We want a humanoid service robot on a wheeled base for our pilot customers: receptions, showrooms and plant visitor areas, where it greets people, fetches small things and hands them over. Plan on 30 a year. We service them ourselves on site. It needs two arms with five-fingered hands and a head that can look around. Each hand carries 3 kg with the arm stretched out. It should take things from a 700 mm table that is open underneath, and from a 1,500 mm shelf.

It works indoors on level floors and goes up 1 in 12 ramps; there are no sills. I want at least 1.2 m/s with the arms down, and 3 hours on a charge from our 48 V chargers. With arms down it must stay under 650 mm wide, 900 mm long and 2 m high, and weigh under 100 kg. It works among visitors, so no cables where a sleeve can catch. It has to see people ahead, and cut its drive if it touches someone's legs in front or behind. When the stop button is hit, everything brakes and nothing sinks. After that, one person must be able to push the robot aside, and a trapped hand must come free without a restart. Stop button and key switch are our usual 22 mm panel types.

For making it we have a normal small-series shop: machining, welding, sheet metal, printing and an assembly bench. Outside suppliers do castings, mouldings, extrusions, gears, grinding, coating and circuit boards.

# The design

**What the tasks ask**

The grip point lies 267 + 127 + 140 + 44 + 95 = 673 mm from the shoulder, so 3 kg asks 3 × 9.81 × 0.673 = 19.8 N m there before the arm's own weight. I size for 90 kg plus 6 kg in the hands. A 1 in 12 ramp then asks 96 × 9.81 × 0.083 = 78 N.

With the shoulder at 1,412 mm, a straight arm reaching 250 mm ahead of the base's centre gets down only to 790 mm. The body must therefore come down to serve a 700 mm table.

**Getting down to the table without tipping**

1. *Folding pedestal.* A telescopic column could lower the shoulder, but leaning over the table would still need a hip joint, and a column can't move the trunk back as the arms go forward. Three parallel joints (ankle, knee, hip) do all of this. With the ankle 28° back, the knee 50° further bent and the hip 8° back, the shoulder drops to 1,232 mm and the grip reaches 613 mm at the same place. The deck is only 262 mm high, so the base slides under the table.

2. *Six wheels, no springs.* Two 200 mm hub motors drive. Sprung drive wheels would let the tall body sway with every arm movement; a rigid six-wheel chassis would lift a tyre at a ramp's foot. So each drive wheel shares a swing arm with a rear castor, and two castors stand in front. The arms rock 4° each way; the ramp takes 3.5°. The pivot is 140 mm up, which gives the tyre back what braking throws onto the front castors.
   - Thrust: 2 × 6.5 / 0.1 = 130 N, against 78 N.
   - Grip at a friction of 0.4, with an estimated 180 N on each tyre: 144 N.
   - Speed: 810°/s on a 100 mm radius is 1.41 m/s.

**Joints with a hole through them**

3. *Cables run through the joint axes.* Outside loops would catch sleeves. I build the twelve larger joints from cup-type strain wave sets, frameless motors, crossed roller bearings and spring-applied brakes, because that lets me choose the bore: 9 mm in the arms, 14 in the waist, 17 in the pedestal. Forearm, wrist and neck take eight bought 44 × 46 mm hollow actuators. Among these, only at the wrist's pitch axis does the cable pass beside the joint, in a coil under the covers.

4. *Torque, axis by axis:*
   - Ankle, knee, hip: the motor gives 2.4 × 160 × 0.65 = 250 N m; the gear's average limit of 216 governs, with a peak of 372. With 60 kg above the ankle, 216 N m allows a lever of 0.37 m. The worst pose may ask about 275 N m (estimate, to be tested), so it can only be held briefly; for longer the controller must close the brake, which holds 384.
   - Waist: 0.58 × 160 × 0.65 = 60 N m, against an estimated 35.
   - Shoulder pitch and roll: 40 N m, against about 34 with the arm's weight (estimate).
   - Upper arm twist and elbow: 17 N m. The payload asks 3 × 9.81 × 0.406 = 11.9; about 16.5 with forearm and hand (estimate). At 65 % the motor gives only 0.25 × 100 × 0.65 = 16.3, so both joints need the shoulder's motor, which is 6 mm longer.
   - Forearm twist and both wrist axes: 6 N m, against 3 × 9.81 × 0.142 = 4.2 plus the hand.
   - Neck: 6 N m. A 1.5 kg head 100 mm off the axis asks 1.5.
   - Fingers: 70 N on a 9 mm lever gives 0.6 N m. A quarter of 3 kg at 40 mm asks 0.3. The screws lock themselves, so holding needs no current.
   - Thumb swing: a self-locking servo of 0.3 N m. It only positions the thumb.

5. *A crank and rod for wrist pitch.* An actuator on the pitch axis beside the 58 mm wide yoke space would make the wrist 58 + 46 = 104 mm wide. I put it 98 mm up the forearm and use a parallelogram with 27 mm cranks. At 70° and the 14 N m peak the rod carries 14 / (0.027 × cos 70°) = 1,516 N. A cheek in the rod's plane returns that force, so the bracket is hardly bent by it.

**Frame and skin**

6. *Frame.* The chassis is a 6 mm S235 plate with welded ribs and a post for the ankle. Above it are 6061 plates: 12 mm at the sides of shin and pelvis, 8 to 10 mm for the pelvis's top and the chest, and a 40 mm deep trough for the thigh. The wrist yoke is 7075. The arm brackets from shoulder to forearm should give about 4 mm under 3 kg (estimate, to be tested).

7. *Skin.* At 30 sets a year I print the covers in PA12 powder, 2.5 to 3 mm thick on most of the body. The hull is in quarters to fit the printer. Two halves never shrink alike, so on most covers the first two ties have slots and any others have wider holes.

**Power, stopping and cables**

8. *Energy.* 48 V × 20 Ah = 960 Wh, or 320 W over 3 hours. Computers, open brakes and sensors take at least 160 W, which leaves at most 160 W for movement.

9. *Stopping.* A safety relay reads three stop buttons, the key and both contact edges, and drops two contactors in series. All brakes then close. The ankle's holds 2.4 × 160 = 384 N m and a shoulder's 0.5 × 160 = 80. A held button opens the wheel brakes; there is one on the front panel and one in the back. Another in the back lets each of the twelve built joints open its brake, but only while someone pushes it against its load.

10. *Trunk cable.* The 8 mm cable fills 64/196 = 33 % of the waist's bore. Two clips leave 317 mm to twist: 90° / 0.317 m = 284° a metre, against its rated 360. The upper stop buttons and the back's wheel button add three thin cores to its sheath, so no bore has to take another cable. With supply cores and data pair 2.5 mm thick, standing pair and release core 1.5 and the new ones 0.8 (estimates), they fill (3 × 2.5² + 3 × 1.5² + 3 × 0.8²) / 6.4² = 67 % of the room inside a 0.8 mm sheath.

**Making**

- Chassis, ribs, post and gussets: laser-cut, tenoned, welded, painted. The post is faced and bored after welding, from 1.5 mm of stock a side.
- Plates and brackets: milled. Housings, shields, sleeves and tubes: turned and drilled. Rotor shafts: C45 with ground journals.
- Strap and scanner stand: cut and bent 5052. The chest's tray for its electronics: flat 5052.
- Bought: gear sets, motors, bearings, brakes, actuators, hub wheels, castors, battery, computers, sensors, contact edges.

**Assembly and service**

1. Build and test the twelve joints on the bench.
2. Weld and bore the chassis; fit swing arms, wheels and castors.
3. Fit ankle, shin, thigh and pelvis, threading the trunk cable at each step.
4. Fit the base's electronics, hull and battery.
5. Set the chest on the waist and close both cable clips with the waist at 0.
6. Fit neck and head, then the arms and hands. Press the dowels into bare links, never into a bought actuator's output.
7. Prove the stop circuit and zero the encoders before closing the last covers.

The decks lift off magnets. The battery comes out through the rear deck's opening after four strap screws.

**Check against the brief**

- 3 kg a hand, outstretched: not shown. Shoulder, forearm and wrist are within their torque ratings by estimate, but the elbow and upper arm twist need the longer motor; that and the tilting load on the bought actuators' bearings are to be tested. A pinch holds only about 1 kg.
- Five-fingered hands and a head that looks around: met, with four fingers and a thumb a hand; the head turns 80° each way, 25° up and 40° down.
- 700 mm table: met, 613 mm. 1,500 mm shelf: met, with 667 mm of reach ahead of the shoulder, about 270 of it beyond the base's nose.
- 1.2 m/s: met, 1.41. With the arms out it is held to 0.5.
- 1 in 12 ramp: met on thrust, grip and swing.
- 3 hours at 48 V: to be tested. The charging socket is fused at 7.5 A; your chargers' plug, current and end voltage must still be matched to it and to the battery.
- Size: met, 580 × 774 × 1,792 mm; 1,836 high with the knee straight.
- Under 100 kg: to be weighed. Adding up the pieces gives about 90 kg, without the cables.
- No catching cables: missed at the shoulder brackets and on the outer side of the wrists, where short runs show. Covers on the brackets and soft gaiters at the wrists must close them in; a trial must show that they clear the joints' full swing.
- Seeing people: a laser scanner and depth camera are fitted; to be tested.
- Cutting drive on contact: met at ankle height, where the contact edges are. From top speed, at the same friction of 0.4, it still rolls at least 1.41² / (2 × 144/90) = 0.62 m, so the scanner must slow it first. That is missed: it takes a safety-rated scanner in the stop circuit, for which the nose needs more room, and a field that shrinks with the speed, or the robot never gets within reach of a shelf. Backward, where none looks, the controller holds it to 0.05 m/s. With an estimated 0.1 s to react and 115 N of braking it then rolls 0.05 × 0.1 + 0.05² / (2 × 115/90) = 0.006 m; the edge is 13 mm deep, and its give is to be tested.
- Stop without sinking: met by brake torque in the twelve built joints (384 N m against about 275 in the pedestal, 80 against 34 at the shoulders, 0.5 × 100 = 50 against 16.5 at the elbows); to be tested in the bought actuators. Freeing a hand: to be tested at the built joints; missed at the bought actuators and in the robot's fingers, which have no release. The back's button must free those actuators too, and each hand needs a button that opens its fingers after a stop. How the release supply reaches actuators and hand, and where the hand's button sits, is still to be worked out.
- Pushing aside: to be tested after a stop. The panel's wheel button is 106 mm above the floor, where nobody can hold it and push, so a second one lies in the back at 1,160 mm, under the pushing hand. With the main switch off or the battery flat the wheels stay braked; you ask for pushing only after a stop.
- 22 mm devices: met. The panel's stop button sits only 119 mm above the floor, which is low for someone standing, so there are two more, on the chest at 1,200 mm and in the back at 1,262. 30 a year: the processes suit it; not costed.
- Service on site: not shown beyond the battery; changing a joint's board and brake on a built robot must be tried.

One weak spot I don't accept: only software bars poses and speeds that tip the base, and only software holds it to the 0.05 m/s backward that spares the legs behind it. A safety controller must watch the driving speed each way and the joints' angles and speeds, because the ankle's brake, closing on a fast lean, can tip it too. It must slow the wheels or close the joints' brakes in time; tilt tests, with wheels and joints braking and on the ramp too, must set its limits.

Weak spots still open: software must bar poses that bring the wrists against the pelvis, and the safety controller must watch for them too. The wrist rod reaches about 180 MPa at a stall, close to what 304 bears; it needs a stronger steel or a lower current limit. Some printed covers have slivers near 0.4 mm, which must be thickened or cut away. The rear castors at the ends of the swing still need a trial.

The model that follows doesn't have these changes yet: the brackets' covers and the wrists' gaiters, the safety-rated scanner, the release of bought actuators and fingers, the longer motors at elbow and upper arm twist, the mended wrist rod and covers, and the safety controller. All must be built in and proven before a robot goes among your visitors.

design.py (build123d, millimetres) builds the pieces and their assembly, and ends with product, the parts list, where each made piece names the folder of its shop programs. Its other words: bodies: what moves as one, the first standing still; joins: how the copies of a body hold; joints: a tree, each at 0 in the pose drawn; flexible: thin and springy; stops: copies that meet at the end of a range; loops: pins that close a linkage; couples: gears, screws, belts and cables; followers: pushed along until they touch; rolls: how it runs on the floor; springs: their two ends; cables: drawn only; order: each copy with the way it comes from, and how far; show: about six seconds of the product at work; along: threaded on before the wire is fixed; yearly: how many are made in a year; spec: the ratings, loads, sizes and flows of such a product; drives: what moves each axis; tools: tool points with their payload. Part 1 of 6:

FILE: design.py
import math
from bisect import bisect
from collections import defaultdict, namedtuple
from functools import cache
from itertools import accumulate

from build123d import *


# Wheeled humanoid service robot. It faces -y; its left side is +x.

# ---------------------------------------------------------------- skeleton
DECK_Z, DECK_T = 262, 2
WHEEL_D, WHEEL_Y = 200, 28
ANKLE = (0, DECK_Z)  # y, z; the ankle's ball lies under the deck
KNEE = (117, 714)
HIP = (0, 935)
WAIST_Y, WAIST_Z = 14, 1157  # the waist joint's output face
SHOULDER = (231, 7, 1412)
ARM_FORWARD, ARM_OUT = 3, 1.5  # how the arms hang
TWIST_DROP = 141  # shoulder to the upper arm's twist seam
UPPER_ARM = 267  # shoulder to elbow
FOREARM = 127  # elbow to the forearm's twist seam
WRIST_DROP = 140  # that seam to the wrist's axes
HAND_DROP = 44  # wrist's axes to the hand flange
NECK_Y, NECK_Z, NOD_Z = 31, 1506, 1600

# ---------------------------------------------------------------- skin
WALL, THIN, SEAM = 3, 2.5, 0.4
# Rows: height, half width, front, back, fullness (2 is an ellipse; back and front if they differ), widest line.
BALL_R = 178  # the foot, which goes on as a ball under the deck; its back keeps to the ball as far as it dips into the deck
SHIN_ROWS = [(DECK_Z, BALL_R, -BALL_R, BALL_R, 2, 0), (300, 168, -158, 174, (2.05, 2.1), 3), (360, 150, -114, 147, (2, 2.4), 14), (420, 136, -80, 124, (2.6, 2.8), 26), (480, 127, -48, 132, 3.2, 43),
             (540, 122, -18, 150, 3.5, 66), (600, 123, 8, 173, 3.6, 90), (660, 129, 27, 194, 3.6, 110), (714, 132, 32, 202, 3.6, 117), (799, 132, 32, 202, 3.6, 117)]
SHIN_END = (84, 0.78)
WAIST_R, BIB_Z, BELT_Z = 126, 1057, 1128
PELVIS_ROWS = [(852, 135, -88, 86, 3.4, 6), (942, 136, -89, 89, 3.4, 6), (978, 135, -95, 99, 3.0, 8), (1016, 130, -102, 109, (2.6, 2.45), 12), (1050, 121, -107, 113, (2.2, 2), WAIST_Y),
               (1090, 121, -107, 113, (2.2, 2), WAIST_Y), (BELT_Z - 1, 121, -107, 113, (2.2, 2), WAIST_Y)]
PELVIS_END = (82, 0.74)
BELLY_ROWS = [(BIB_Z - 4, WAIST_R, -112, 119, (2.2, 2), WAIST_Y), (1136, WAIST_R, -112, 119, (2.2, 2), WAIST_Y), (1190, 134, -111, 120, 2.3, WAIST_Y), (1250, 146, -110, 121, 2.55, WAIST_Y),
              (1320, 154, -109, 121, 2.7, WAIST_Y)]
YOKE_ROWS = [(1240, 149, -114, 125, 2.52, WAIST_Y), (1300, 157, -114, 126, 2.68, WAIST_Y), (1350, 159, -112, 126, 2.7, WAIST_Y), (1405, 156, -101, 123, 2.7, WAIST_Y), (1445, 145, -80, 115, 2.7, 20),
             (1470, 123, -57, 106, 2.6, 26), (1488, 88, -30, 98, 2.4, 36), (1499, 50, 2, 90, 2.2, 46)]
HEAD_ROWS = [(1548, 68, -78, 72, 3, 10), (1600, 77, -80, 98, 3.1, 18), (1645, 83, -80, 119, 3.1, 25), (1690, 86, -76, 125, 3.1, 28), (1712, 85, -73, 124, 3, 29), (1792, 84, -70, 122, 2.9, 30)]
HEAD_ENDS = dict(start=(32, 0.5), end=(70, 0))
# Arm covers hang from their own axis, at height 0.
SHOULDER_ROWS = [(-TWIST_DROP + 0.5, 43, -43, 43, 2.2, 0), (-124, 44, -46, 45, 2.4, 0), (-95, 48, -59, 56, 2.8, 0), (-55, 52, -69, 66, 3, 0), (-5, 52, -71, 68, 3.1, 0), (58, 52, -71, 68, 3.1, 0)]
SHOULDER_END = (57, 0.72)
SLEEVE_ROWS = [(51, 42, -42, 42, 2.4, 0), (90, 43, -43, 43, 2.3, 0), (UPPER_ARM - TWIST_DROP - 1, 43, -43, 43, 2.2, 0)]
FOREARM_ROWS = [(-FOREARM + 0.5, 42, -44, 44, 2.5, 0), (-108, 43, -53, 50, 2.9, 0), (-75, 44, -60, 57, 3.3, 0), (-5, 45, -62, 60, 3.5, 0), (48, 45, -62, 60, 3.5, 0)]
FOREARM_END = (45, 0.84)
WRIST_ROWS = [(-171, 45, -48, 46, 3.4, 0), (-130, 45, -48, 46, 3.4, 0), (-90, 44, -48, 46, 3.3, 0), (-40, 43, -47, 45, 3.1, 0), (-1, 42, -45, 44, 2.7, 0)]
WRIST_END = (18, 0.8)
THIGH_R, THIGH_HALF, THIGH_WAIST, THIGH_SCOOP, THIGH_EDGE = 80, 79, 46, 150, 9
FORK_HALF = 82  # half the gap of the knee's and the hip's fork
RAMP_FOOT, RAMP_ANGLE, RAMP_CORNER, RAMP_RUN_OUT = (-121, 344), 45, 48, 40
# The base in plan, a row a level: height, nose, front corner, start of the side, end of the side, rear corner, tail.
HULL_ROWS = [(72, -380, (228, -322), (250, -250), (250, 252), (185, 343), 376), (150, -380, (228, -322), (250, -250), (250, 252), (185, 343), 376),
             (194, -367, (221, -315), (245, -240), (245, 242), (180, 337), 370), (200, -360, (217, -310), (243, -236), (243, 240), (178, 335), 368)]
CABIN_ROWS = [(196, -260, (235, -188), (243, -172), (243, 238), (178, 335), 368), (250, -229, (229, -160), (237, -144), (237, 222), (174, 321), 359),
              (DECK_Z - DECK_T, -222, (223, -153), (231, -139), (231, 217), (171, 316), 353)]
FACET = [(184, -323, 200), (245, -232, 196), (228, -322, 142)]  # the corner face that carries a lamp
TRIM_Z, TRIM_R, TRIM_X, SILL_Z = 112, 108, 258, 44

UP = (Align.CENTER, Align.CENTER, Align.MIN)
DOWN = (Align.CENTER, Align.CENTER, Align.MAX)
FAR = 600
CENTRE = [(0, 0)]
SIDES = {1: "left", -1: "right"}

# ---------------------------------------------------------------- screws and fits
# Every machine screw is set with thread locker; those of the joints are class 12.9. On rotors, rings and stators, glue is retaining compound.
PITCH = {2: 0.4, 2.5: 0.45, 3: 0.5, 4: 0.7, 5: 0.8, 6: 1, 8: 1.25, 10: 1.5}
CLEAR = {2: 2.4, 2.5: 2.9, 3: 3.4, 4: 4.5, 5: 5.5, 6: 6.6, 8: 9}
HEAD = {2: 3.8, 2.5: 4.5, 3: 5.5, 4: 7, 5: 8.5, 6: 10, 8: 13}
SLIP, BOND = 0.03, 0.05  # play of a pilot, gap for retaining compound
SNUG, GRIP = 0.01, 0.02  # interference of a bearing's ring, of a pin
EASE = 0.02  # play of a ring that slides in its seat, and of a dowel in the piece that comes off


# ---------------------------------------------------------------- modelling aids
def section(z, half, front, back, n_back, n_front, mid):
    """A level outline of two superelliptic halves that meet at y = mid."""
    edges = []
    for deep, power in ((back - mid, n_back), (front - mid, n_front)):
        turns = [k * math.pi / 400 for k in range(401)]
        fine = [Vector(half * math.copysign(abs(math.cos(t)) ** (2 / power), math.cos(t)), mid + deep * (math.sin(t) ** (2 / power) if 0 < k < 400 else 0), z) for k, t in enumerate(turns)]
        run = [0, *accumulate((b - a).length for a, b in zip(fine, fine[1:]))]
        spots = [(bisect(run, s := run[-1] * k / 12) - 1, s) for k in range(1, 12)]
        points = [fine[0], *(fine[i] + (fine[i + 1] - fine[i]) * ((s - run[i]) / (run[i + 1] - run[i])) for i, s in spots), fine[-1]]
        ways = [Vector(0, math.copysign(run[-1] / 12, way * deep), 0) for way in (1, -1)]
        edges.append(Edge.make_spline(points, ways, parameters=list(range(13)), scale=False))
    return Wire(edges)


def closing(row, depth, keep, barrel):
    """Rows that round off an end over depth. The size along the barrel's axis keeps that share of itself."""
    z, half, front, back, n_back, n_front, mid = row
    out = []
    for f in (0.12, 0.2, 0.3, 0.4, 0.5, 0.6, 0.7, 0.8, 0.87, 0.93, 0.97, 0.99, 1):
        kept = keep + (1 - keep) * f
        fx, fy = kept if "x" in barrel else f, kept if "y" in barrel else f
        out.append((z + depth * (1 - math.sqrt(1 - f * f)), half * fx, mid + (front - mid) * fy, mid + (back - mid) * fy, n_back, n_front, mid))
    return out


def evened(rows):
    """Rows at even steps, on curves that pass through the given ones and never overshoot them."""
    steps = [math.hypot(b[0] - a[0], max(abs(v - u) for u, v in zip(a[1:4], b[1:4]))) for a, b in zip(rows, rows[1:])]
    rates = [[(v - u) / h for u, v in zip(a, b)] for a, b, h in zip(rows, rows[1:], steps)]
    slopes = [rates[0], *([2 * p * q / (p + q) if p * q > 0 else 0 for p, q in zip(a, b)] for a, b in zip(rates, rates[1:])), rates[-1]]
    out, count = [], min(max(round(sum(steps) / 16), 14), 30)
    for i in range(count):
        s, k = i * sum(steps) / (count - 1), 0
        while k < len(steps) - 1 and s > steps[k]:
            s, k = s - steps[k], k + 1
        t, h = s / steps[k], steps[k]
        out.append([(1 + 2 * t) * (1 - t) ** 2 * a + t * (1 - t) ** 2 * h * p + t * t * (3 - 2 * t) * b + t * t * (t - 1) * h * q for a, b, p, q in zip(rows[k], rows[k + 1], slopes[k], slopes[k + 1])])
    return out


def body(rows, wall=0.0, start=None, end=None, barrel="xy", past=1.0):
    """A smooth upright solid through rows. start, end: (depth, keep) rounds that end. With a wall: the room inside, which runs past an open end."""
    rows = [(*r[:4], *(r[4] if isinstance(r[4], tuple) else (r[4], r[4])), r[5]) for r in rows]
    if wall:
        near = [(rows[max(k - 1, 0)], rows[min(k + 1, len(rows) - 1)]) for k in range(len(rows))]
        rows = [(r[0], *(r[i] + way * wall * math.hypot(1, (b[i] - a[i]) / (b[0] - a[0])) for i, way in ((1, -1), (2, 1), (3, -1))), *r[4:]) for r, (a, b) in zip(rows, near)]
    for way, how in ((1, start), (-1, end)):
        first, rest = (rows[0], rows[1:]) if way > 0 else (rows[-1], rows[-2::-1])
        first = (first[0] + way * (wall if how else -past * bool(wall)), *first[1:])
        rows = ((closing(first, way * (how[0] - wall), how[1], barrel) if how else [first]) + rest)[::way]
    return Solid.make_loft([section(*r) for r in evened(rows)])


def plan(row, inset=0):
    """The base's outline at one level."""
    z, nose, corner, start, end, heel, tail = row
    right = [(corner[0] - 0.6 * inset, corner[1] + 0.9 * inset), (start[0] - inset, start[1] + 0.3 * inset), (end[0] - inset, end[1] - 0.3 * inset), (heel[0] - 0.55 * inset, heel[1] - 0.9 * inset)]
    right, left = [Vector(x, y, z) for x, y in right], [Vector(-x, y, z) for x, y in right[::-1]]
    return Wire([Edge.make_three_point_arc(left[-1], (0, nose + inset, z), right[0]), *(Edge.make_line(a, b) for a, b in zip(right, right[1:])),
                 Edge.make_three_point_arc(right[-1], (0, tail - inset, z), left[0]), *(Edge.make_line(a, b) for a, b in zip(left, left[1:]))])


def frame(origin, z, x=None):
    """A place with its z along a direction."""
    z = Vector(z).normalized()
    return Location(Plane(origin, x or ((1, 0, 0) if abs(z.X) < 0.9 else (0, 1, 0)), z))


def polar(radius, angle):
    return radius * math.cos(math.radians(angle)), radius * math.sin(math.radians(angle))


def circle_of(diameter, count, start=0):
    return [polar(diameter / 2, start + 360 * k / count) for k in range(count)]


def sided(points):
    """The points and their mirror images across x = 0."""
    return [(s * p[0], *p[1:]) for p in points for s in (1, -1)]


def outline(*corners):
    """A face inside a belt that runs anticlockwise round (x, y, radius); a negative radius is an inside curve."""
    corners = [(Vector(c[0], c[1]), c[2] if len(c) > 2 else 0) for c in corners]
    runs = []
    for (p, r), (q, s) in zip(corners, corners[1:] + corners[:1]):
        way, sine = (q - p).normalized(), (r - s) / (q - p).length
        out = way * sine + Vector(way.Y, -way.X) * math.sqrt(1 - sine * sine)
        runs.append((p + out * r, q + out * s))
    edges = []
    for (a, b), (c, _), (_, r) in zip(runs, runs[1:] + runs[:1], corners[1:] + corners[:1]):
        edges.append(Edge.make_line(a, b))
        if (b - c).length > 1e-6:
            edges.append(Edge.make_tangent_arc(b, (b - a).normalized(), c))
    return Face(Wire(edges))


def slab(face, plane, low, high, mode=Mode.ADD):
    """Extrudes a flat outline between two levels over a plane."""
    extrude(plane.offset(low).location * face, high - low, plane.z_dir, mode=mode)


def block(x, y, z, mode=Mode.ADD):
    with Locations((min(x), min(y), min(z))):
        Box(abs(x[1] - x[0]), abs(y[1] - y[0]), abs(z[1] - z[0]), align=Align.MIN, mode=mode)


def turned(*points, mode=Mode.ADD):
    """Revolves (diameter, z) or (diameter, z, chamfer) about z."""
    corners, spots = [], [Vector(p[0] / 2, 0, p[1]) for p in points]
    for k, p in enumerate(points):
        corners += [spots[k] + (spots[(k + step) % len(spots)] - spots[k]).normalized() * p[2] for step in (-1, 1)] if len(p) > 2 else [spots[k]]
    revolve(Face(Wire.make_polygon(corners)), Axis.Z, mode=mode)


def pegs(place, points, d, depth, mode=Mode.ADD):
    """Cylinders that run down from a place's face."""
    with Locations(place):
        with Locations(*points):
            Cylinder(d / 2, depth, align=DOWN, mode=mode)


def drilled(place, points, d, depth):
    pegs(place, points, d, depth, Mode.SUBTRACT)


def tapped(place, points, m, depth):
    """Blind threads, with the tap drill two pitches deeper."""
    drilled(place, points, m, depth)
    drilled(place, points, round(m - PITCH[m], 2), depth + 2 * PITCH[m])


def pilot(place, d, depth, lead=0.5):
    """An H7 bore with a lead-in at the place's face."""
    drilled(place, CENTRE, d, depth)
    with Locations(place):
        Cone(d / 2, d / 2 + lead, lead, align=DOWN, mode=Mode.SUBTRACT)


def on_x(x, way=1):
    """A face square to x; points on it are (y, z) when it looks along +x and (y, -z) when along -x."""
    return frame((x, 0, 0), (way, 0, 0), (0, 1, 0))


def on_y(y, way=-1):
    """A face square to y; points on it are (x, z) when it looks along -y and (x, -z) when along +y."""
    return frame((0, y, 0), (0, way, 0), (1, 0, 0))


def on_z(z, way=1):
    """A level face; points on it are (x, y) when it looks up and (x, -y) when down."""
    return frame((0, 0, z), (0, 0, way), (1, 0, 0))


def flipped(points):
    return [(u, -v) for u, v in points]


def shifted(points, u, v):
    return [(p + u, q + v) for p, q in points]


def grid(a, b):
    return [(u * a / 2, v * b / 2) for u in (-1, 1) for v in (-1, 1)]


def arm_frame(side):
    return Pos(side * SHOULDER[0], *SHOULDER[1:]) * Rot(X=-ARM_FORWARD) * Rot(Y=-side * ARM_OUT)


THIGH_LENGTH = math.dist(KNEE, HIP)
THIGH_LEAN = math.degrees(math.atan2(KNEE[0] - HIP[0], HIP[1] - KNEE[1]))
THIGH = Pos(0, *KNEE) * Rot(X=THIGH_LEAN)  # origin at the knee, z toward the hip
RAMP = Plane((0, *RAMP_FOOT), (1, 0, 0), (0, -math.sin(math.radians(RAMP_ANGLE)), math.cos(math.radians(RAMP_ANGLE))))


# ---------------------------------------------------------------- outer bodies, from which the covers are cut
@cache
def hull_body(inset=0):
    low = [(HULL_ROWS[0][0] - bool(inset), *HULL_ROWS[0][1:]), *HULL_ROWS[1:-2], *((r[0] - inset, *r[1:]) for r in HULL_ROWS[-2:])]
    high = [(CABIN_ROWS[0][0] - inset - 1, *CABIN_ROWS[0][1:]), CABIN_ROWS[1], (CABIN_ROWS[2][0] - inset, *CABIN_ROWS[2][1:])]
    with BuildPart() as hull:
        add(Solid.make_loft([plan(r, inset) for r in low], ruled=True))
        for side in (1, -1):
            with Locations(facet_frame(side)):
                with Locations((0, 0, -inset)):
                    Box(220, 160, 60, align=UP, mode=Mode.SUBTRACT)
        add(Solid.make_loft([plan(r, inset + 0.2) for r in high], ruled=True))
    return hull.part


def facet_frame(side):
    a, b, c = (Vector(side * x, y, z) for x, y, z in FACET)
    return Location(Plane((a + b) * 0.36 + c * 0.28, (b - a).normalized() * side, (c - a).cross(b - a).normalized() * side))


@cache
def shin_body(wall=0):
    return body(SHIN_ROWS, wall, end=SHIN_END, barrel="x")


@cache
def recess_body(grow=0):
    """The trough in the shin into which the thigh folds."""
    with BuildPart() as recess:
        with BuildSketch(RAMP.offset(-grow)):
            with Locations((0, -RAMP_RUN_OUT - grow)):
                RectangleRounded(2 * (FORK_HALF + grow), 740, RAMP_CORNER + grow, align=(Align.CENTER, Align.MIN))
        extrude(amount=300)
    return recess.part


@cache
def thigh_body(wall=0):
    """In the thigh's own coordinates; its back is scooped."""
    r = THIGH_R - wall
    with BuildPart() as thigh:
        slab(outline((0, 0, r), (THIGH_WAIST + THIGH_SCOOP, THIGH_LENGTH / 2, -THIGH_SCOOP - wall), (0, THIGH_LENGTH, r)), Plane.YZ, wall - THIGH_HALF, THIGH_HALF - wall)
        fillet([e for f in thigh.faces().filter_by(Axis.X) for e in f.edges()], THIGH_EDGE - wall)
    return thigh.part


@cache
def pelvis_body(wall=0):
    return body(PELVIS_ROWS, wall, start=PELVIS_END, barrel="x")


@cache
def belly_body(wall=0):
    return body(BELLY_ROWS, wall)


@cache
def yoke_body(wall=0):
    return body(YOKE_ROWS, wall, past=-wall)


@cache
def head_body(wall=0):
    return body(HEAD_ROWS, wall, **HEAD_ENDS)


@cache
def shoulder_body(wall=0):
    return body(SHOULDER_ROWS, wall, end=SHOULDER_END, barrel="y")


@cache
def sleeve_body(wall=0):
    return body(SLEEVE_ROWS, wall)


@cache
def forearm_body(wall=0):
    return body(FOREARM_ROWS, wall, end=FOREARM_END, barrel="y")


@cache
def wrist_body(wall=0):
    return body(WRIST_ROWS, wall, start=WRIST_END)


# ---------------------------------------------------------------- joint modules
# z runs from the output face to the rear; the cable comes in along +x.
Gear = namedtuple("Gear", "ratio outer width circle screw pitch length boss bore boss_circle boss_screw boss_screws")  # cup-type strain wave set, short type
Motor = namedtuple("Motor", "outer stack length gap bore rim torque")
Race = namedtuple("Race", "name bore outer width inner_ring")
Tail = namedtuple("Tail", "race shaft_bore tube tube_bore pilot shield spigot brake brake_length disc circle screw screw_length brake_screw board carrier room lead sleeve seal tracks")  # lead: the circle round the three phases
Flange = namedtuple("Flange", "outer circle screw count pilot pin")  # one dowel on the bolt circle, at -x, clocks it and shares its torque
RACE_6802, RACE_6804, RACE_6805, RACE_688 = Race("6802", 15, 24, 5, 17.9), Race("6804", 20, 32, 7, 23.8), Race("6805", 25, 37, 7, 28.8), Race("688", 8, 16, 5, 10.6)  # all with two contact seals
SMALL_TAIL = Tail(RACE_6802, 12, 11, 9, 20, 5, 50, 46, 8, 33, 39, 2.5, 20, 10, 46, 3, 7.5, 3.4, 5, 17, (16.4, 28))
MEDIUM_TAIL = Tail(RACE_6804, 17, 16, 14, 20, 7, 56, 52, 8, 39, 45, 2.5, 20, 10, 52, 3, 7.5, 3.4, 5, 22, (21.4, 33))  # the waist's: the trunk twists in its bore
LARGE_TAIL = Tail(RACE_6805, 21, 20, 17, 34, 8, 86, 78, 13, 60, 68, 3, 25, 16, 76, 4, 14, 4.4, 6, 28, (25, 40))
BOARD_T, BOARD_HOLES, BRAKE_HOLES, LEAD_ANGLE, ONWARD_ANGLE, BRANCH_ANGLE = 1.6, 60, 20, 120, 240, 300
PILOT_H, TUBE_SEAT, GEAR_SCREWS, SEAL_W = 3, 2, 12, 4
WAVE_FREE, WAVE_FITTED = 0.8, 0.6  # the wave washer behind the rotor's rear bearing
TRACK_W, TRACK_GAP, RING_LIP = 3, 1.5, 1  # the code rings' tracks, whose diameters are a tail's tracks: width, depth under the board
COUNTER_T, DISC_T, BRAKE_AIR = 1, 1.8, 0.1  # a brake's counter plate, its disc, and the air on each side of that when it is released
PHASE_INSET, PHASE_PITCH, PHASE_HOLE = 7, 4.8, 1.6  # a small motor's leads are soldered into its board, so far in from the rim
LEAD_ROOM = 1  # round the phases in the board's notch
MOUTH_DEEP, TUBE_EDGE = 4, 0.3  # at the waist: the housing's counterbore, in which the phases turn out to their bush; the chamfer of the cable tube's bore


def pin_at(flange, angle=180):
    return [polar(flange.circle / 2, angle)]


def lead_at(t, out=0):
    """Where the phases pass shield and brake, or so much further out."""
    return polar((t.brake - t.sleeve) / 2 + out, LEAD_ANGLE)


class Size:
    def __init__(self, name, rated, peak, outer, gear, motor, tail, output, mount, bearing, bolt, cup_screw, reach):
        self.name, self.outer, self.gear, self.motor, self.tail, self.output, self.mount = name, outer, gear, motor, tail, output, mount
        self.rated, self.peak, self.bearing, self.bolt, self.cup_screw, self.reach = rated, peak, bearing, bolt, cup_screw, reach
        self.ring = gear.screw + 0.5  # the bearing's outer ring lies behind its screw heads
        self.floor = bearing + gear.length
        self.spline = self.floor - gear.width
        self.bulkhead = self.floor + tail.race.width + 1
        self.stack = self.bulkhead + 0.8 + (motor.length - motor.stack) / 2
        self.end = self.bulkhead + motor.length + 2.6
        self.mouth = max(motor.outer, tail.brake + 4)  # the housing's bore that centres the shield
        self.rear = self.end - 1.5  # the rotor's rear bearing
        self.seat = self.end + tail.shield  # the link's ring is screwed to this face
        self.board = self.seat + tail.brake_length + tail.carrier
        self.length = self.board + BOARD_T + tail.room
        self.cable = self.board + BOARD_T + 0.42 * tail.room
        self.boss = 2 * gear.screw - 2.5
        self.bolts = circle_of(gear.circle, GEAR_SCREWS)
        self.cup_bolts = circle_of(gear.boss_circle, gear.boss_screws)
        self.mounts = circle_of(mount.circle, mount.count, 30)
        self.keepers = circle_of(mount.circle, 2, 60)
        self.posts = circle_of(tail.circle, 3, BOARD_HOLES)
        self.brake_bolts = circle_of(tail.circle, 2, BRAKE_HOLES)
        self.lead = lead_at(tail)


# A joint's rating is the lesser of what its motor gives all day through the gear, at 65 to 70 %, and of what the gear bears.
# The pedestal turns slowly and mostly holds, so there the gear's largest average torque counts: 216 N m, of the motor's 250.
J17 = Size("17", 17, 48, 66, Gear(100, 60, 6.5, 54, 3, 43.2, 28, 27, 13, 19, 4, 6), Motor(50, 8, 16, 35, 26, 1.6, 0.25), SMALL_TAIL, Flange(44, 34, 3, 6, 20, 4), Flange(66, 58, 3, 6, 50, 3), 11, 40, 8, 6)
J20 = Size("20", 40, 92, 76, Gear(160, 70, 7.5, 62, 3, 50.8, 29, 32, 16, 24, 5, 8), Motor(50, 14, 22, 35, 26, 1.6, 0.42), SMALL_TAIL, Flange(52, 40, 4, 6, 20, 5), Flange(76, 66, 4, 6, 50, 3), 13, 45, 10, 8)
J25 = Size("25", 60, 120, 92, Gear(160, 85, 10, 75, 4, 63.5, 32, 40, 20, 30, 6, 8), Motor(50, 20, 28, 35, 26, 1.6, 0.58), MEDIUM_TAIL, Flange(64, 50, 5, 6, 20, 5), Flange(92, 80, 4, 6, MEDIUM_TAIL.spigot, 3), 16, 50, 12, 10)  # its bearing takes 156 N m of tilt
J32 = Size("32", 216, 372, 118, Gear(160, 110, 14, 100, 5, 81.3, 38, 53, 26, 40, 8, 8), Motor(85, 23, 34, 63, 51, 2.2, 2.4), LARGE_TAIL, Flange(86, 68, 6, 6, 34, 8), Flange(118, 104, 6, 6, 86, 5), 20, 60, 16, 13)


@cache
def make_joint_housing(j):
    g, m, race = j.gear, j.motor, j.tail.race
    counterbore = [(j.mouth + BOND, j.end - MOUTH_DEEP), (m.outer + BOND, j.end - MOUTH_DEEP, 0.5)] if j.mouth > m.outer else []
    with BuildPart() as housing:
        turned((g.outer, 1, 0.5), (j.outer, 1, 0.5), (j.outer, j.end, 0.5), (j.mouth + BOND, j.end, 0.5), *counterbore, (m.outer + BOND, j.stack), (m.outer - m.rim, j.stack), (m.outer - m.rim, j.bulkhead),
               (race.outer + EASE, j.bulkhead, 0.3), (race.outer + EASE, j.floor + 1), (race.outer - 3, j.floor + 1), (race.outer - 3, j.floor), (g.outer, j.floor))
        tapped(on_z(j.floor, -1), j.bolts, g.screw, j.bolt - (j.floor - j.ring) + 1.5 * PITCH[g.screw])
        tapped(on_z(j.end), j.mounts, j.mount.screw, 2.5 * j.mount.screw + 1)
        tapped(on_z(j.end), j.keepers, 3, 8)
        drilled(on_z(j.end), pin_at(j.mount), j.mount.pin - GRIP, 2 * j.mount.pin + 1)
    return housing.part


@cache
def make_joint_sleeve(j):
    g = j.gear
    with BuildPart() as sleeve:
        turned((g.circle - 2 * g.screw, j.bearing), (g.outer - 0.1, j.bearing, 0.3), (g.outer - 0.1, j.spline, 0.3), (g.circle - 2 * g.screw, j.spline))
        drilled(on_z(j.spline), j.bolts, CLEAR[g.screw], j.spline - j.bearing)
    return sleeve.part


@cache
def make_joint_shield(j):
    t, front, race = j.tail, j.end - 1, j.tail.race
    bottom = j.rear + race.width + WAVE_FITTED
    with BuildPart() as shield:
        turned((race.outer + EASE, front, 0.3), (j.mouth + BOND - SLIP, front, 0.3), (j.mouth + BOND - SLIP, j.end), (j.outer, j.end, 0.5), (j.outer, j.seat, 0.5), (t.spigot - SLIP, j.seat),
               (t.spigot - SLIP, j.seat + PILOT_H, 0.5), (t.brake + 0.2, j.seat + PILOT_H), (t.brake + 0.2, j.seat), (race.outer - 4, j.seat), (race.outer - 4, bottom), (race.outer + EASE, bottom))
        drilled(on_z(j.seat), j.mounts, CLEAR[j.mount.screw], t.shield)
        drilled(on_z(j.seat), pin_at(j.mount), j.mount.pin + EASE, t.shield)
        drilled(on_z(j.seat), j.keepers, CLEAR[3], t.shield)
        drilled(on_z(j.seat), j.keepers, 6, t.shield - 1.8)
        drilled(on_z(j.seat), j.posts + j.brake_bolts, t.screw, t.shield + 1)
        drilled(on_z(j.seat), [j.lead], t.sleeve, t.shield + 1)
    return shield.part


@cache
def make_lead_bush(t):
    """Lines the phases' way through the shield and along the brake."""
    return make_sleeve(t.sleeve - 1, t.sleeve + 0.08, t.shield + 1 + t.brake_length)


@cache
def make_wave_washer(race):
    """Preloads both of the rotor's bearings through the rear outer ring, which slides."""
    with BuildPart() as washer:
        Cylinder(race.outer / 2 - 0.1, WAVE_FREE, align=UP)  # drawn flat, at its free height
        Hole(race.outer / 2 - 2)
    return washer.part


@cache
def make_shaft_seal(t):
    """Sits in the wave generator's hub; its lip runs on the cable tube and keeps the grease out of the rotor shaft."""
    with BuildPart() as seal:
        turned((t.seal + 0.08, 0), (t.seal + 0.08, SEAL_W, 0.3), (t.tube + 1, SEAL_W), (t.tube - 0.06, 1.2), (t.tube + 0.8, 0.5), (t.tube + 2.2, 0.5), (t.tube + 2.2, SEAL_W - 1), (t.seal - 2, SEAL_W - 1), (t.seal - 2, 0))
    return seal.part


@cache
def make_joint_shaft(j):
    t, m, d = j.tail, j.motor, j.tail.race.bore + SNUG
    collar, start, stop = t.race.inner_ring, j.spline, j.board - 4.5
    with BuildPart() as shaft:
        turned((t.shaft_bore, start), (d, start, 0.4), (d, j.bulkhead), (collar, j.bulkhead), (collar, j.bulkhead + 1), (m.bore + 3, j.bulkhead + 1), (m.bore + 3, j.stack - 2), (m.bore - BOND, j.stack - 2),
               (m.bore - BOND, j.stack + m.stack + 2, 0.4), (collar, j.stack + m.stack + 2), (collar, j.rear), (d, j.rear), (d, stop, 0.4), (t.shaft_bore, stop))
    return shaft.part


@cache
def make_joint_tube(j):
    """Turns with the output and keeps the cable off the rotor shaft; its head is the link's pilot."""
    t, end = j.tail, j.board - TRACK_GAP - RING_LIP
    with BuildPart() as tube:
        turned((t.pilot - 3, -PILOT_H), (t.pilot - SLIP, -PILOT_H, 0.5), (t.pilot - SLIP, TUBE_SEAT), (t.tube + SNUG, TUBE_SEAT), (t.tube + SNUG, end, 0.5), (t.tube_bore, end), (t.tube_bore, 1))
        if t is MEDIUM_TAIL:
            chamfer(tube.edges().group_by(Axis.Z)[-1].sort_by(SortBy.RADIUS)[0], TUBE_EDGE)
    return tube.part


@cache
def make_output_inner_ring(j):
    """Its spigot centres the flexspline."""
    spigot, top, bore = j.gear.bore - EASE / 2, j.bearing + PILOT_H, j.tail.tube + BOND
    with BuildPart() as ring:
        turned((j.tail.pilot, 0), (j.output.outer, 0, 0.5), (j.output.outer, j.bearing, 0.5), (spigot, j.bearing), (spigot, top, 0.3), (bore, top), (bore, TUBE_SEAT), (j.tail.pilot, TUBE_SEAT))
        drilled(on_z(0, -1), pin_at(j.output), j.output.pin - GRIP, j.output.pin + 2)
        drilled(on_z(0, -1), circle_of(j.output.circle, 6, 30), j.output.screw, j.reach + 2)
        drilled(on_z(j.bearing), j.cup_bolts, j.gear.boss_screw, j.cup_screw - j.boss + 1.5)
    return ring.part


@cache
def make_output_outer_ring(j):
    with BuildPart() as ring:
        turned((j.output.outer + 0.1, j.ring), (j.gear.outer - SLIP, j.ring, 0.3), (j.gear.outer - SLIP, j.bearing, 0.3), (j.output.outer + 0.1, j.bearing))
        drilled(on_z(j.bearing), j.bolts, CLEAR[j.gear.screw], j.bearing)
    return ring.part


@cache
def make_circular_spline(j):
    g = j.gear
    with BuildPart() as ring:
        turned((g.pitch + 0.1, j.spline), (g.outer - SLIP, j.spline, 0.5), (g.outer - SLIP, j.floor, 0.5), (g.pitch + 0.1, j.floor))  # the fine teeth are drawn smooth
        drilled(on_z(j.floor), j.bolts, g.screw + 0.5, g.width)
    return ring.part


@cache
def make_flexspline(j):
    g, z, wall = j.gear, j.bearing, 0.012 * j.gear.pitch
    with BuildPart() as cup:
        turned((g.bore, z), (g.boss, z), (g.boss, z + 0.5), (g.pitch - 1, z + 0.5, 2), (g.pitch - 1, j.spline - 1), (g.pitch - 0.2, j.spline), (g.pitch - 0.2, j.floor - 0.5), (g.pitch - 1 - 2 * wall, j.floor - 0.5),
               (g.pitch - 1 - 2 * wall, z + 0.5 + wall, 1.7), (g.boss, z + 0.5 + wall), (g.boss, z + j.boss), (g.bore, z + j.boss))
        drilled(on_z(z + j.boss), j.cup_bolts, CLEAR[g.boss_screw], j.boss)
    return cup.part


@cache
def make_wave_generator(j):
    """It is pressed on until its nose meets the front bearing's inner ring."""
    g, t, top, mouth = j.gear, j.tail, j.floor - 0.7, j.spline - SEAL_W - 0.5
    outer, balls, bore = 0.976 * g.pitch - 1.1, 0.82 * g.pitch, t.race.bore - SNUG
    with BuildPart() as plug:
        turned((bore, mouth + SEAL_W), (t.seal, mouth + SEAL_W), (t.seal, mouth, 0.3), (t.seal + 4, mouth), (t.seal + 4, j.spline), (outer, j.spline, 0.3), (outer, top), (balls + 2, top), (balls + 2, top - 2),
               (balls - 2, top - 2), (balls - 2, top), (t.race.inner_ring, top), (t.race.inner_ring, j.floor + 1), (bore, j.floor + 1, 0.3))
    return plug.part


@cache
def make_stator(j):
    m, over = j.motor, (j.motor.length - j.motor.stack) / 2
    low, high, coil = j.stack, j.stack + m.stack, m.outer - 2 * m.rim
    with BuildPart() as stator:
        turned((m.gap, low), (m.gap + 2.6, low), (m.gap + 2.6, low - over, 1), (coil, low - over, 1), (coil, low), (m.outer, low), (m.outer, high), (coil, high), (coil, high + over, 1),
               (m.gap + 2.6, high + over, 1), (m.gap + 2.6, high), (m.gap, high))
    return stator.part


@cache
def make_rotor(j):
    m = j.motor
    with BuildPart() as rotor:
        turned((m.bore, j.stack - 2), (m.gap - 1.2, j.stack - 2), (m.gap - 1.2, j.stack + m.stack + 2), (m.bore, j.stack + m.stack + 2))
    return rotor.part


def ball_row(race, play):
    """The balls, drawn as a ridge in the outer ring that runs in the inner ring's raceway"""
    rim, floor = race.inner_ring + 0.3 - 6 * play, race.inner_ring - 0.5 - 6 * play
    return [(d, race.width * share + way * play) for d, share, way in ((rim, 0.4, -1), (floor, 0.4, -1), (floor, 0.6, 1), (rim, 0.6, 1))]


@cache
def make_inner_ring(race):
    with BuildPart() as ring:
        turned((race.bore, 0), (race.inner_ring, 0), *ball_row(race, 0.05), (race.inner_ring, race.width), (race.bore, race.width))
    return ring.part


@cache
def make_outer_ring(race):
    with BuildPart() as ring:
        turned((race.inner_ring + 0.3, 0), (race.outer, 0), (race.outer, race.width), (race.inner_ring + 0.3, race.width), *ball_row(race, 0)[::-1])
    return ring.part


@cache
def make_brake_body(t):
    """z = 0 is the shield's back. Springs clamp the disc between the armature and the steel counter plate until the coil draws the armature off.
    Two screws of its own keep it on while the board is changed."""
    bore, armature = t.race.bore + 11, COUNTER_T + DISC_T + 2 * BRAKE_AIR
    with BuildPart() as brake:
        turned((bore, 0), (t.brake, 0, 0.3), (t.brake, t.brake_length), (bore, t.brake_length), (bore, armature), (t.disc + 1, armature), (t.disc + 1, COUNTER_T), (bore, COUNTER_T))
        drilled(on_z(t.brake_length), circle_of(t.circle, 3, BOARD_HOLES) + circle_of(t.circle, 2, BRAKE_HOLES), CLEAR[t.screw], t.brake_length)
        drilled(on_z(t.brake_length), circle_of(t.circle, 2, BRAKE_HOLES), HEAD[t.screw] + 0.5, t.screw + 0.5)
        slab(outline(*((*lead_at(t, out), t.sleeve / 2 + 0.1) for out in (0, t.sleeve))), Plane.XY, 0, t.brake_length, Mode.SUBTRACT)  # an open notch for the leads
    return brake.part


def brake_square(t, play=0):
    with BuildSketch() as square:
        RectangleRounded(t.race.bore + 4 + play, t.race.bore + 4 + play, t.race.bore / 3)
    return square.face()


@cache
def make_brake_disc(t):
    """Floats on the hub's square, so that both its faces grip."""
    with BuildPart() as disc:
        pegs(on_z(COUNTER_T + BRAKE_AIR + DISC_T), CENTRE, t.disc, DISC_T)
        slab(brake_square(t, 0.06), Plane.XY, 0, t.brake_length, Mode.SUBTRACT)
    return disc.part


@cache
def make_brake_hub(j):
    """It is pressed on until its nose meets the rear bearing's inner ring."""
    t, nose, top = j.tail, j.rear + j.tail.race.width - j.seat, j.board - j.seat - 7.5
    with BuildPart() as hub:
        slab(brake_square(t), Plane.XY, 0.5, top)
        pegs(on_z(top), CENTRE, t.race.inner_ring, top - nose)
        pilot(on_z(nose, -1), t.race.bore - SNUG, top - nose, 0.3)
    return hub.part


@cache
def make_motor_encoder_ring(t):
    """z = 0 is the board's underside. It stops on the brake's hub, and its track lies well outside the output ring's."""
    bore, inner, outer, top = t.race.bore + SLIP, t.tracks[1] - TRACK_W, t.tracks[1] + TRACK_W, -TRACK_GAP
    with BuildPart() as ring:
        turned((bore, -7.5, 0.3), (bore + 10, -7.5), (bore + 10, top - 1.2), (outer, top - 1.2), (outer, top), (inner, top), (inner, top - 0.5), (bore + 7, top - 0.5), (bore + 7, -4.5), (bore, -4.5))
    return ring.part


@cache
def make_output_encoder_ring(t):
    """Its flared lip stops on the cable tube's end, and keeps the cable off that edge."""
    outer, top = t.tracks[0] + TRACK_W, -TRACK_GAP
    with BuildPart() as ring:
        turned((t.tube + SLIP, -4.3), (outer, -4.3), (outer, top), (t.tube_bore, top, 0.8), (t.tube_bore, top - RING_LIP), (t.tube + SLIP, top - RING_LIP))
    return ring.part


@cache
def make_board_carrier(t):
    with BuildPart() as carrier:
        turned((t.board - 3, -t.carrier), (t.board, -t.carrier), (t.board, 0), (t.board - 3, 0))
        pegs(on_z(0), circle_of(t.circle, 3, BOARD_HOLES), 2 * t.screw + 1.4, t.carrier)
        drilled(on_z(0), circle_of(t.circle, 3, BOARD_HOLES), CLEAR[t.screw], t.carrier)
        with Locations(Rot(Z=LEAD_ANGLE)):  # way for the motor's leads
            block((t.board / 2 - 5, t.board), (-t.lead / 2 - LEAD_ROOM, t.lead / 2 + LEAD_ROOM), (-t.carrier, 0), Mode.SUBTRACT)
    return carrier.part


def board_way(t):
    """The cable's way through a driver board: ends and radius of a slot that leans toward the onward plug. Both angle sensors lie across from it."""
    return (0, 0), polar(3, ONWARD_ANGLE), t.tube_bore / 2 + 0.5


@cache
def make_driver_board(t):
    start, end, r = board_way(t)
    with BuildPart() as board:
        Cylinder(t.board / 2, BOARD_T, align=UP)
        slab(outline((*start, r), (*end, r)), Plane.XY, 0, BOARD_T, Mode.SUBTRACT)
        drilled(on_z(BOARD_T), circle_of(t.circle, 3, BOARD_HOLES), t.screw + 0.2, BOARD_T)
        drilled(on_z(BOARD_T), [lead_at(t, LEAD_ROOM)], t.lead + 2 * LEAD_ROOM, BOARD_T)  # the leads of motor and brake come up here
        if t is not LARGE_TAIL:
            drilled(on_z(BOARD_T) * Rot(Z=LEAD_ANGLE), [(t.board / 2 - PHASE_INSET, k * PHASE_PITCH) for k in (-1, 0, 1)], PHASE_HOLE, BOARD_T)
    return board.part


CAP_FLOOR = 2.4


@cache
def make_joint_cap(t):
    """z = 0 is the board's underside. Its three bosses hold the board down."""
    low, top, posts = PILOT_H + 0.2 - t.brake_length - t.carrier, BOARD_T + t.room, circle_of(t.circle, 3, BOARD_HOLES)
    with BuildPart() as cap:
        turned((t.board + 0.8, low), (t.spigot - 0.5, low), (t.spigot - 0.5, top, 0.8), (t.tube + 2, top), (t.tube + 2, top - 1.3), (t.board + 0.8, top - 1.3))
        pegs(on_z(top - 1), posts, 6.2, t.room - 1)
        pegs(on_z(top - 1), posts, 7.4, t.room - 2)
        pegs(on_z(top - 1), circle_of(t.circle + 5, 3, BOARD_HOLES), 4.6, t.room - 2)  # webs to the wall
        drilled(on_z(top), posts, CLEAR[t.screw], t.room)
        drilled(on_z(top), posts, 5, t.room - CAP_FLOOR)
        block((t.board / 2 - 3, t.spigot), (-8.5, 8.5), (BOARD_T - 0.3, top - 1.5), Mode.SUBTRACT)  # the supply's plug goes in here
    return cap.part


# Bought hollow actuator of forearm, wrist and neck: z from its output face to its rear.
SERVO_D, SERVO_L, SERVO_BORE, SERVO_SPIGOT = 44, 46, 8, 2.5
SERVO_OUT, SERVO_REAR = Flange(32, 24, 3, 4, 13, 3), Flange(44, 35, 3, 4, 22, 3)
SERVO_PIN_REACH = 4  # the output's dowel is fast in the link, and slips so far into the actuator


@cache
def make_servo_case():
    with BuildPart() as case:
        turned((SERVO_OUT.outer + 0.1, 1.5), (SERVO_D, 1.5, 0.8), (SERVO_D, SERVO_L, 0.8), (SERVO_REAR.pilot - SLIP, SERVO_L), (SERVO_REAR.pilot - SLIP, SERVO_L + SERVO_SPIGOT, 0.5), (SERVO_BORE, SERVO_L + SERVO_SPIGOT),
               (SERVO_BORE, 10), (SERVO_OUT.outer + 0.1, 10))
        drilled(on_z(SERVO_L), circle_of(SERVO_REAR.circle, 4, 45), 3, 8)
        drilled(on_z(SERVO_L), pin_at(SERVO_REAR), SERVO_REAR.pin - GRIP, SERVO_REAR.pin + 2)
    return case.part


@cache
def make_servo_output():
    with BuildPart() as output:
        turned((SERVO_BORE + 2, -SERVO_SPIGOT), (SERVO_OUT.pilot - SLIP, -SERVO_SPIGOT, 0.5), (SERVO_OUT.pilot - SLIP, 0), (SERVO_OUT.outer, 0, 0.5), (SERVO_OUT.outer, 9.9), (SERVO_BORE, 9.9), (SERVO_BORE, 0))
        drilled(on_z(0, -1), circle_of(SERVO_OUT.circle, 4, 45), 3, 8)
        drilled(on_z(0, -1), pin_at(SERVO_OUT), SERVO_OUT.pin + EASE, SERVO_OUT.pin + 2)
    return output.part


def bolt_circle(flange):
    """A flange's holes, with none on the y axis, where a link's leg and its cable run."""
    return circle_of(flange.circle, flange.count, 45 if flange.count == 4 else 0)


def flange_holes(place, flange, depth, pin_angle, pin_fit=EASE):
    pilot(place, flange.pilot, depth)
    drilled(place, bolt_circle(flange), CLEAR[flange.screw], depth)
    pin_hole(place, flange, depth, pin_angle, pin_fit)


def pin_hole(place, flange, depth, angle=180, pin_fit=EASE):
    drilled(place, pin_at(flange, angle), flange.pin + pin_fit, depth)


# ---------------------------------------------------------------- standard parts
@cache
def make_cap_screw(d, length):
    with BuildPart() as screw:
        turned((0, -length), (d, -length, 0.12 * d), (d, 0), (HEAD[d], 0), (HEAD[d], d, 0.1 * d), (0, d))
        with BuildSketch(Plane.XY.offset(d)):
            RegularPolygon(0.4 * d, 6, major_radius=False)
        extrude(amount=-0.55 * d, mode=Mode.SUBTRACT)
    return screw.part

@cache
def make_button_screw(d, length):
    with BuildPart() as screw:
        turned((0, -length), (d, -length, 0.12 * d), (d, 0), (1.9 * d, 0), (1.9 * d, 0.08 * d), (1.7 * d, 0.23 * d), (0.8 * d, 0.55 * d), (0, 0.55 * d))
        with BuildSketch(Plane.XY.offset(0.55 * d)):
            RegularPolygon(0.31 * d, 6, major_radius=False)
        extrude(amount=-0.35 * d, mode=Mode.SUBTRACT)
    return screw.part


@cache
def make_hexagon_screw(d, length):
    with BuildPart() as screw:
        with BuildSketch():
            RegularPolygon(0.8 * d, 6, major_radius=False)
        extrude(amount=0.7 * d)
        turned((0, -length), (d, -length, 0.12 * d), (d, 0), (0, 0))
    return screw.part


@cache
def make_tapping_screw(d, length):
    with BuildPart() as screw:
        turned((0, -length), (0.2 * d, -length), (d, 0.8 * d - length), (d, 0), (1.9 * d, 0), (1.9 * d, 0.48 * d), (1.25 * d, 0.83 * d), (0, 0.83 * d))
        with Locations((0, 0, 0.83 * d)):
            Box(d, 0.2 * d, 0.8 * d, mode=Mode.SUBTRACT)
            Box(0.2 * d, d, 0.8 * d, mode=Mode.SUBTRACT)
    return screw.part


@cache
def make_shoulder_screw(d, length, m, thread, head, high):
    with BuildPart() as screw:
        turned((0, -length - thread), (m, -length - thread, 0.12 * m), (m, -length), (d - SLIP, -length), (d - SLIP, 0), (head, 0), (head, high, 0.1 * high), (0, high))
        with BuildSketch(Plane.XY.offset(high)):
            RegularPolygon(0.26 * d, 6, major_radius=False)
        extrude(amount=-0.6 * high, mode=Mode.SUBTRACT)
    return screw.part


@cache
def make_magnet(d, high):
    with BuildPart() as magnet:
        Cylinder(d / 2, high, align=UP)
    return magnet.part


@cache
def make_dowel(d, length):
    with BuildPart() as pin:
        turned((0, 0), (d, 0, 0.1 * d), (d, length, 0.1 * d), (0, length))
    return pin.part


@cache
def make_sleeve(bore, outer, length):
    with BuildPart() as sleeve:
        Cylinder(outer / 2, length, align=UP)
        Hole(bore / 2)
    return sleeve.part


# The trunk's rubber-lined P-clips. The lower leg lies on z = 0, the cable runs along y, and the screw stands at +x.
TRUNK_D = 8
CLIP_W, CLIP_T, CLIP_BEND, CLIP_LEGS = 12, 0.8, 1.5, 1.8  # the band: width, thickness, the upper leg's bend, height over both legs
CLIP_M, CLIP_HOLE, CLIP_REACH, CLIP_END = 5, 5.3, 12.5, 18.5  # its screw and hole; from the cable's axis to that hole, and to the legs' end
CLIP_RUBBER, CLIP_LIP, CLIP_WIDE, CLIP_RUN, CLIP_ARC = 1.5, 0.8, 14.4, 4.7, 281  # the liner: inside and outside the band, width, run along the lower leg, degrees round the loop
CLIP_AXIS = CLIP_T + CLIP_RUBBER + TRUNK_D / 2
CLIP_WASHER = (CLIP_HOLE, 10, 1)  # ISO 7089
Standoff = namedtuple("Standoff", "name length thread stud")  # without a stud it is tapped at both ends
PELVIS_STANDOFF, CHEST_STANDOFF, STANDOFF_FLATS, STUD_NECK = Standoff("Pelvis standoff", 20, 10, 8), Standoff("Chest standoff", 60, 12, 0), 8, (4, 1.2)


@cache
def make_p_clip_band():
    loop, bend, upper = CLIP_AXIS - CLIP_T / 2, CLIP_BEND + CLIP_T / 2, CLIP_LEGS - CLIP_T / 2
    fall = math.degrees(math.asin((CLIP_AXIS - upper - bend) / (loop + bend)))
    knee = polar(loop + bend, fall)[0]
    with BuildPart() as band:
        with BuildLine(Plane.XZ) as path:
            Line((CLIP_END, CLIP_T / 2), (0, CLIP_T / 2))
            CenterArc((0, CLIP_AXIS), loop, -90, -270 - fall)
            CenterArc((knee, upper + bend), bend, 180 - fall, 90 + fall)
            Line((knee, upper), (CLIP_END, upper))
        with BuildSketch(Plane((CLIP_END, 0, CLIP_T / 2), (0, 1, 0), (-1, 0, 0))):
            Rectangle(CLIP_W, CLIP_T)
        sweep(path=path.line)
        drilled(on_z(CLIP_AXIS), [(CLIP_REACH, 0)], CLIP_HOLE, CLIP_AXIS)
        fillet(band.edges().filter_by(Axis.Z).group_by(Axis.X)[-1], 0.4 * CLIP_W)
    return band.part


@cache
def make_p_clip_liner():
    with BuildPart() as liner:
        with BuildSketch(Plane.YZ) as channel:  # it grips the band's edges
            with Locations((0, (CLIP_T + CLIP_RUBBER - CLIP_LIP) / 2)):
                Rectangle(CLIP_WIDE, CLIP_T + CLIP_RUBBER + CLIP_LIP)
            with Locations((0, CLIP_T / 2)):
                Rectangle(CLIP_W + 0.1, CLIP_T + 0.1, mode=Mode.SUBTRACT)
            Rectangle(CLIP_W - 4, 2 * CLIP_LIP, mode=Mode.SUBTRACT)
        extrude(amount=CLIP_RUN)
        revolve(channel.sketch, Axis((0, 0, CLIP_AXIS), (0, 1, 0)), CLIP_ARC)
        split(bisect_by=Plane.XY)
    return liner.part


def make_standoff(s):
    with BuildPart() as standoff:
        with BuildSketch():
            RegularPolygon(STANDOFF_FLATS / 2, 6, major_radius=False, rotation=30)
        extrude(amount=s.length)
        drilled(on_z(s.length), CENTRE, CLIP_M, s.thread)
        if s.stud:
            neck, long = STUD_NECK
            turned((0, -s.stud), (CLIP_M, -s.stud, 0.5), (CLIP_M, -long), (neck, -long), (neck, 0), (0, 0))
        else:
            drilled(on_z(0, -1), CENTRE, CLIP_M, s.thread)
    return standoff.part


# ---------------------------------------------------------------- pedestal and chest frame
OUTPUT_X, PLATE_T, CHEEK_X = 72, 12, 88  # the pitch joints' output faces; the inner faces of the forks' plates
SEAT_X = OUTPUT_X - J32.seat
POST_HALF, GUSSET_Y, GUSSET = 43, 34, (100, 110)
POST_STOCK = 1.5  # faced off each side of the post's ring after welding
TENON, TENON_PLAY = (30, 5), 0.2  # post, gussets and ribs stand in slots of the chassis: length, depth
GUSSET_TENON, RIB_TENONS, CROSS_TENONS = 60, (-130, 130), (-78, 78)
CHASSIS_Z, CHASSIS_T = 70, 6
FLOOR_Z = CHASSIS_Z + CHASSIS_T
BAR, BAR_GAP, BAR_AT, LINER_SCREW_X = (40, 20), 8, (123, 281), 50  # the shin's cross bars lie under the recess
SHIN_LEAN = math.degrees(math.atan2(KNEE[0] - ANKLE[0], KNEE[1] - ANKLE[1]))
SHIN_COVER_AT, FOOT_COVER_AT = (124, 640), (62, 335)
THIGH_BACK, THIGH_COVER_AT = 24, (108, 142)
THIGH_RIB, THIGH_DEEP, THIGH_CORNER = 6, 40, 9  # the thigh is a trough whose walls run on round both joints
PELVIS_TOP, PELVIS_T, PELVIS_BACK, PELVIS_COVER_Z = WAIST_Z - J25.seat, 10, 58, 1030
PELVIS_SCREWS = [(CHEEK_X + PLATE_T / 2, y) for y in (-24, 12, 46)]
WAIST_PLUG = 30  # the waist joint's supply plug looks so many degrees behind the left side, past the trunk's clip
PELVIS_CLIP, CHEST_CLIP = (33, WAIST_Y - CLIP_REACH), (-CLIP_REACH, 1376)  # the standoffs of the two clips between which the trunk twists: x, y under the pelvis's top plate; x, z on the chest's tray
SHOULDER_X, CHEST_T, CHEST_FLOOR_T = 166, 8, 10
CHEST_X = SHOULDER_X - J20.seat - CHEST_T / 2  # middle of a chest side plate
CHEST_FRONT, CHEST_BACK, CHEST_TOP = -52, 80, NECK_Z - SERVO_L - CHEST_T
CHEST_LOW_SCREWS, CHEST_TOP_SCREWS = (-30, 14, 58), (-26, 52)
CHEST_COVER_Z, TRAY_Z = (1185, 1230, 1345, 1410), (1190, 1360)
INSERT_SCREWS = [(-18, 1342), (42, 1342)]


def bar_frame(at):
    return RAMP.location * Pos(0, at, -BAR_GAP - BAR[1] / 2)


BAR_SCREWS = [tuple((bar_frame(at) * Pos(0, u, 0)).position)[1:] for at in BAR_AT for u in (-11, 11)]
SHIN_BOLTS = circle_of(J32.output.circle, 6, -SHIN_LEAN)
HIP_BOLTS = circle_of(J32.output.circle, 6)


def tenon(at, edge, way):
    """Its outline, on a plate's edge."""
    long, deep = TENON
    return outline(*[(at + u, edge + way * v) for u, v in ((-long / 2, 0), (long / 2, 0), (long / 2, deep - 1), (long / 2 - 1, deep), (1 - long / 2, deep), (-long / 2, deep - 1))][::way])


def make_ankle_post():
    half, low, high = POST_HALF, SEAT_X - PLATE_T - POST_STOCK, SEAT_X + POST_STOCK
    with BuildPart() as post:
        slab(outline((-half, FLOOR_Z), (half, FLOOR_Z), (half + 30, 170, -30), (*ANKLE, J32.outer / 2), (-half - 30, 170, -30)), Plane.YZ, low, high)
        slab(tenon(0, FLOOR_Z, -1), Plane.YZ, low, high)
        for x in ((low, low + POST_STOCK), (SEAT_X, high)):
            block(x, (-FAR, FAR), (ANKLE[1] - J32.outer / 2 - 1, FAR), Mode.SUBTRACT)
        flange_holes(on_x(SEAT_X) * Pos(*ANKLE), J32.mount, PLATE_T, 90)
        slab(outline((0, 110, 19), (0, 165, 19)), Plane.YZ, low, high, Mode.SUBTRACT)
    return post.part


@cache
def make_post_gusset():
    long, high = GUSSET
    with BuildPart() as gusset:
        slab(outline((8, 0), (long, 0), (long, 8), (8, high), (0, high), (0, 8)), Plane.XY, 0, CHASSIS_T)
        slab(tenon(GUSSET_TENON, 0, -1), Plane.XY, 0, CHASSIS_T)
    return gusset.part


def fork_seat(at, bolts, side, pin_angle):
    """A fork plate takes the output hub on the left and the idler bearing, which floats, on the right."""
    inner = on_x(side * CHEEK_X, -side) * Pos(at[0], -side * at[1])
    if side > 0:
        pilot(inner, J32.output.pilot, PLATE_T)
        drilled(on_x(CHEEK_X + PLATE_T), shifted(bolts, *at), CLEAR[6], PLATE_T)
        pin_hole(on_x(CHEEK_X + PLATE_T) * Pos(*at), J32.output, PLATE_T, pin_angle)
    else:
        pilot(inner, RACE_6805.outer + EASE, RACE_6805.width + 1)
        drilled(inner, CENTRE, RACE_6805.outer - 4, PLATE_T)


def make_shin_plate(side):
    low, high = sorted((side * CHEEK_X, side * (CHEEK_X + PLATE_T)))
    with BuildPart() as plate:
        slab(outline((*ANKLE, 48), (FOOT_COVER_AT[0], FOOT_COVER_AT[1] - 15), (FOOT_COVER_AT[0], FOOT_COVER_AT[1] + 15), (*KNEE, 48), (-30, 601, -60), (-30, 411, 17)), Plane.YZ, low, high)
        for at, away in ((ANKLE, -90), (KNEE, 90)):
            fork_seat(at, SHIN_BOLTS, side, away - SHIN_LEAN)
        slab(outline((2, 340, 16), (30, 345, 14), (58, 470, 14), (40, 475, 14)), Plane.YZ, low, high, Mode.SUBTRACT)
        slab(outline((66, 565, 12), (100, 585, 12), (98, 640, 10), (90, 640, 10)), Plane.YZ, low, high, Mode.SUBTRACT)
        drilled(on_x(high), BAR_SCREWS, CLEAR[6], PLATE_T)
        drilled(on_x(high), [SHIN_COVER_AT], 4, PLATE_T)
        tapped(on_y(FOOT_COVER_AT[0], 1), [((low + high) / 2, -FOOT_COVER_AT[1])], 4, 10)
    return plate.part


def make_shin_bar():
    with BuildPart() as bar:
        Box(2 * CHEEK_X, *BAR)
        for side in SIDES:
            tapped(on_x(side * CHEEK_X, side), [(-11, 0), (11, 0)], 6, 15)
        tapped(on_z(BAR[1] / 2), sided([(LINER_SCREW_X, 0)]), 4, 10)
        slab(outline((-24, 0, 12), (24, 0, 12)), Plane.XY, -BAR[1] / 2, BAR[1] / 2, Mode.SUBTRACT)
    return bar.part


def make_thigh_plate():
    bore, a, b, low = J32.outer / 2 + 0.5, THIGH_LENGTH * 0.4, THIGH_LENGTH * 0.6, SEAT_X - PLATE_T
    r, ends = bore + THIGH_RIB, [(0, 0), (0, THIGH_LENGTH)]
    front, back = ((y, math.sqrt((r + THIGH_CORNER + 0.5) ** 2 - y ** 2)) for y in (THIGH_CORNER - bore, THIGH_BACK - THIGH_RIB - THIGH_CORNER))
    trough = outline((*front, THIGH_CORNER), (*ends[0], -r), (*back, THIGH_CORNER), (back[0], THIGH_LENGTH - back[1], THIGH_CORNER), (*ends[1], -r), (front[0], THIGH_LENGTH - front[1], THIGH_CORNER))
    with BuildPart() as plate:
        slab(outline((*ends[0], r), (THIGH_BACK + 20, a - 10, -20), (THIGH_BACK + 20, b + 10, -20), (*ends[1], r)), Plane.YZ, low, low + THIGH_DEEP)
        drilled(on_x(low + THIGH_DEEP), ends, 2 * bore, THIGH_DEEP - PLATE_T)
        slab(trough, Plane.YZ, SEAT_X, low + THIGH_DEEP, Mode.SUBTRACT)
        for (_, z), way in zip(ends, (-1, 1)):
            block((SEAT_X, FAR), (-FAR, FAR), (z, z + way * FAR), Mode.SUBTRACT)
            flange_holes(on_x(SEAT_X) * Pos(0, z), J32.mount, PLATE_T, 90 * way)
        tapped(on_y(THIGH_BACK, 1), [(SEAT_X - PLATE_T / 2, -z) for z in THIGH_COVER_AT], 4, 10)
    return plate.part


BELL_FLANGE, BUSH = 6, (8.4, 11, 6)  # the rubber bush that a cable passes a wall in: bore, outside, length
PORT_D, PORT_Z, TRUNK_Z, TRUNK_PORT = 14, J32.cable + 1.3, J32.cable + 3, -25  # the supply's plugs go in by one port of a bell; the trunk passes by another, so many degrees further round


@cache
def make_idler_bell():
    """Covers the driver, and carries the journal for the fork's second bearing. In the joint's own coordinates."""
    j, race = J32, RACE_6805
    face, end, shoulder = j.seat + PLATE_T, j.length + 4.5, OUTPUT_X + CHEEK_X
    with BuildPart() as bell:
        turned((j.tail.brake + 3, face - PILOT_H), (j.mount.pilot - SLIP, face - PILOT_H, 0.5), (j.mount.pilot - SLIP, face), (j.outer, face, 0.5), (j.outer, face + BELL_FLANGE, 0.5), (90, face + BELL_FLANGE),
               (90, end, 1), (40, end), (race.inner_ring, shoulder - 2), (race.inner_ring, shoulder), (race.bore + SNUG, shoulder), (race.bore + SNUG, shoulder + race.width, 0.5), (16, shoulder + race.width),
               (16, j.length + 1), (j.tail.brake + 3, j.length + 1))
        drilled(on_z(face + BELL_FLANGE), j.mounts[::2], CLEAR[6], BELL_FLANGE)
        drilled(on_z(face + BELL_FLANGE), j.mounts[1::2], HEAD[6] + 1, BELL_FLANGE)  # these screws keep the joint on its link while the bell is off
        drilled(on_x(46), [(0, PORT_Z)], PORT_D, 8)
        drilled(Rot(Z=TRUNK_PORT) * on_x(46), [(0, TRUNK_Z)], BUSH[1], 8)
    return bell.part
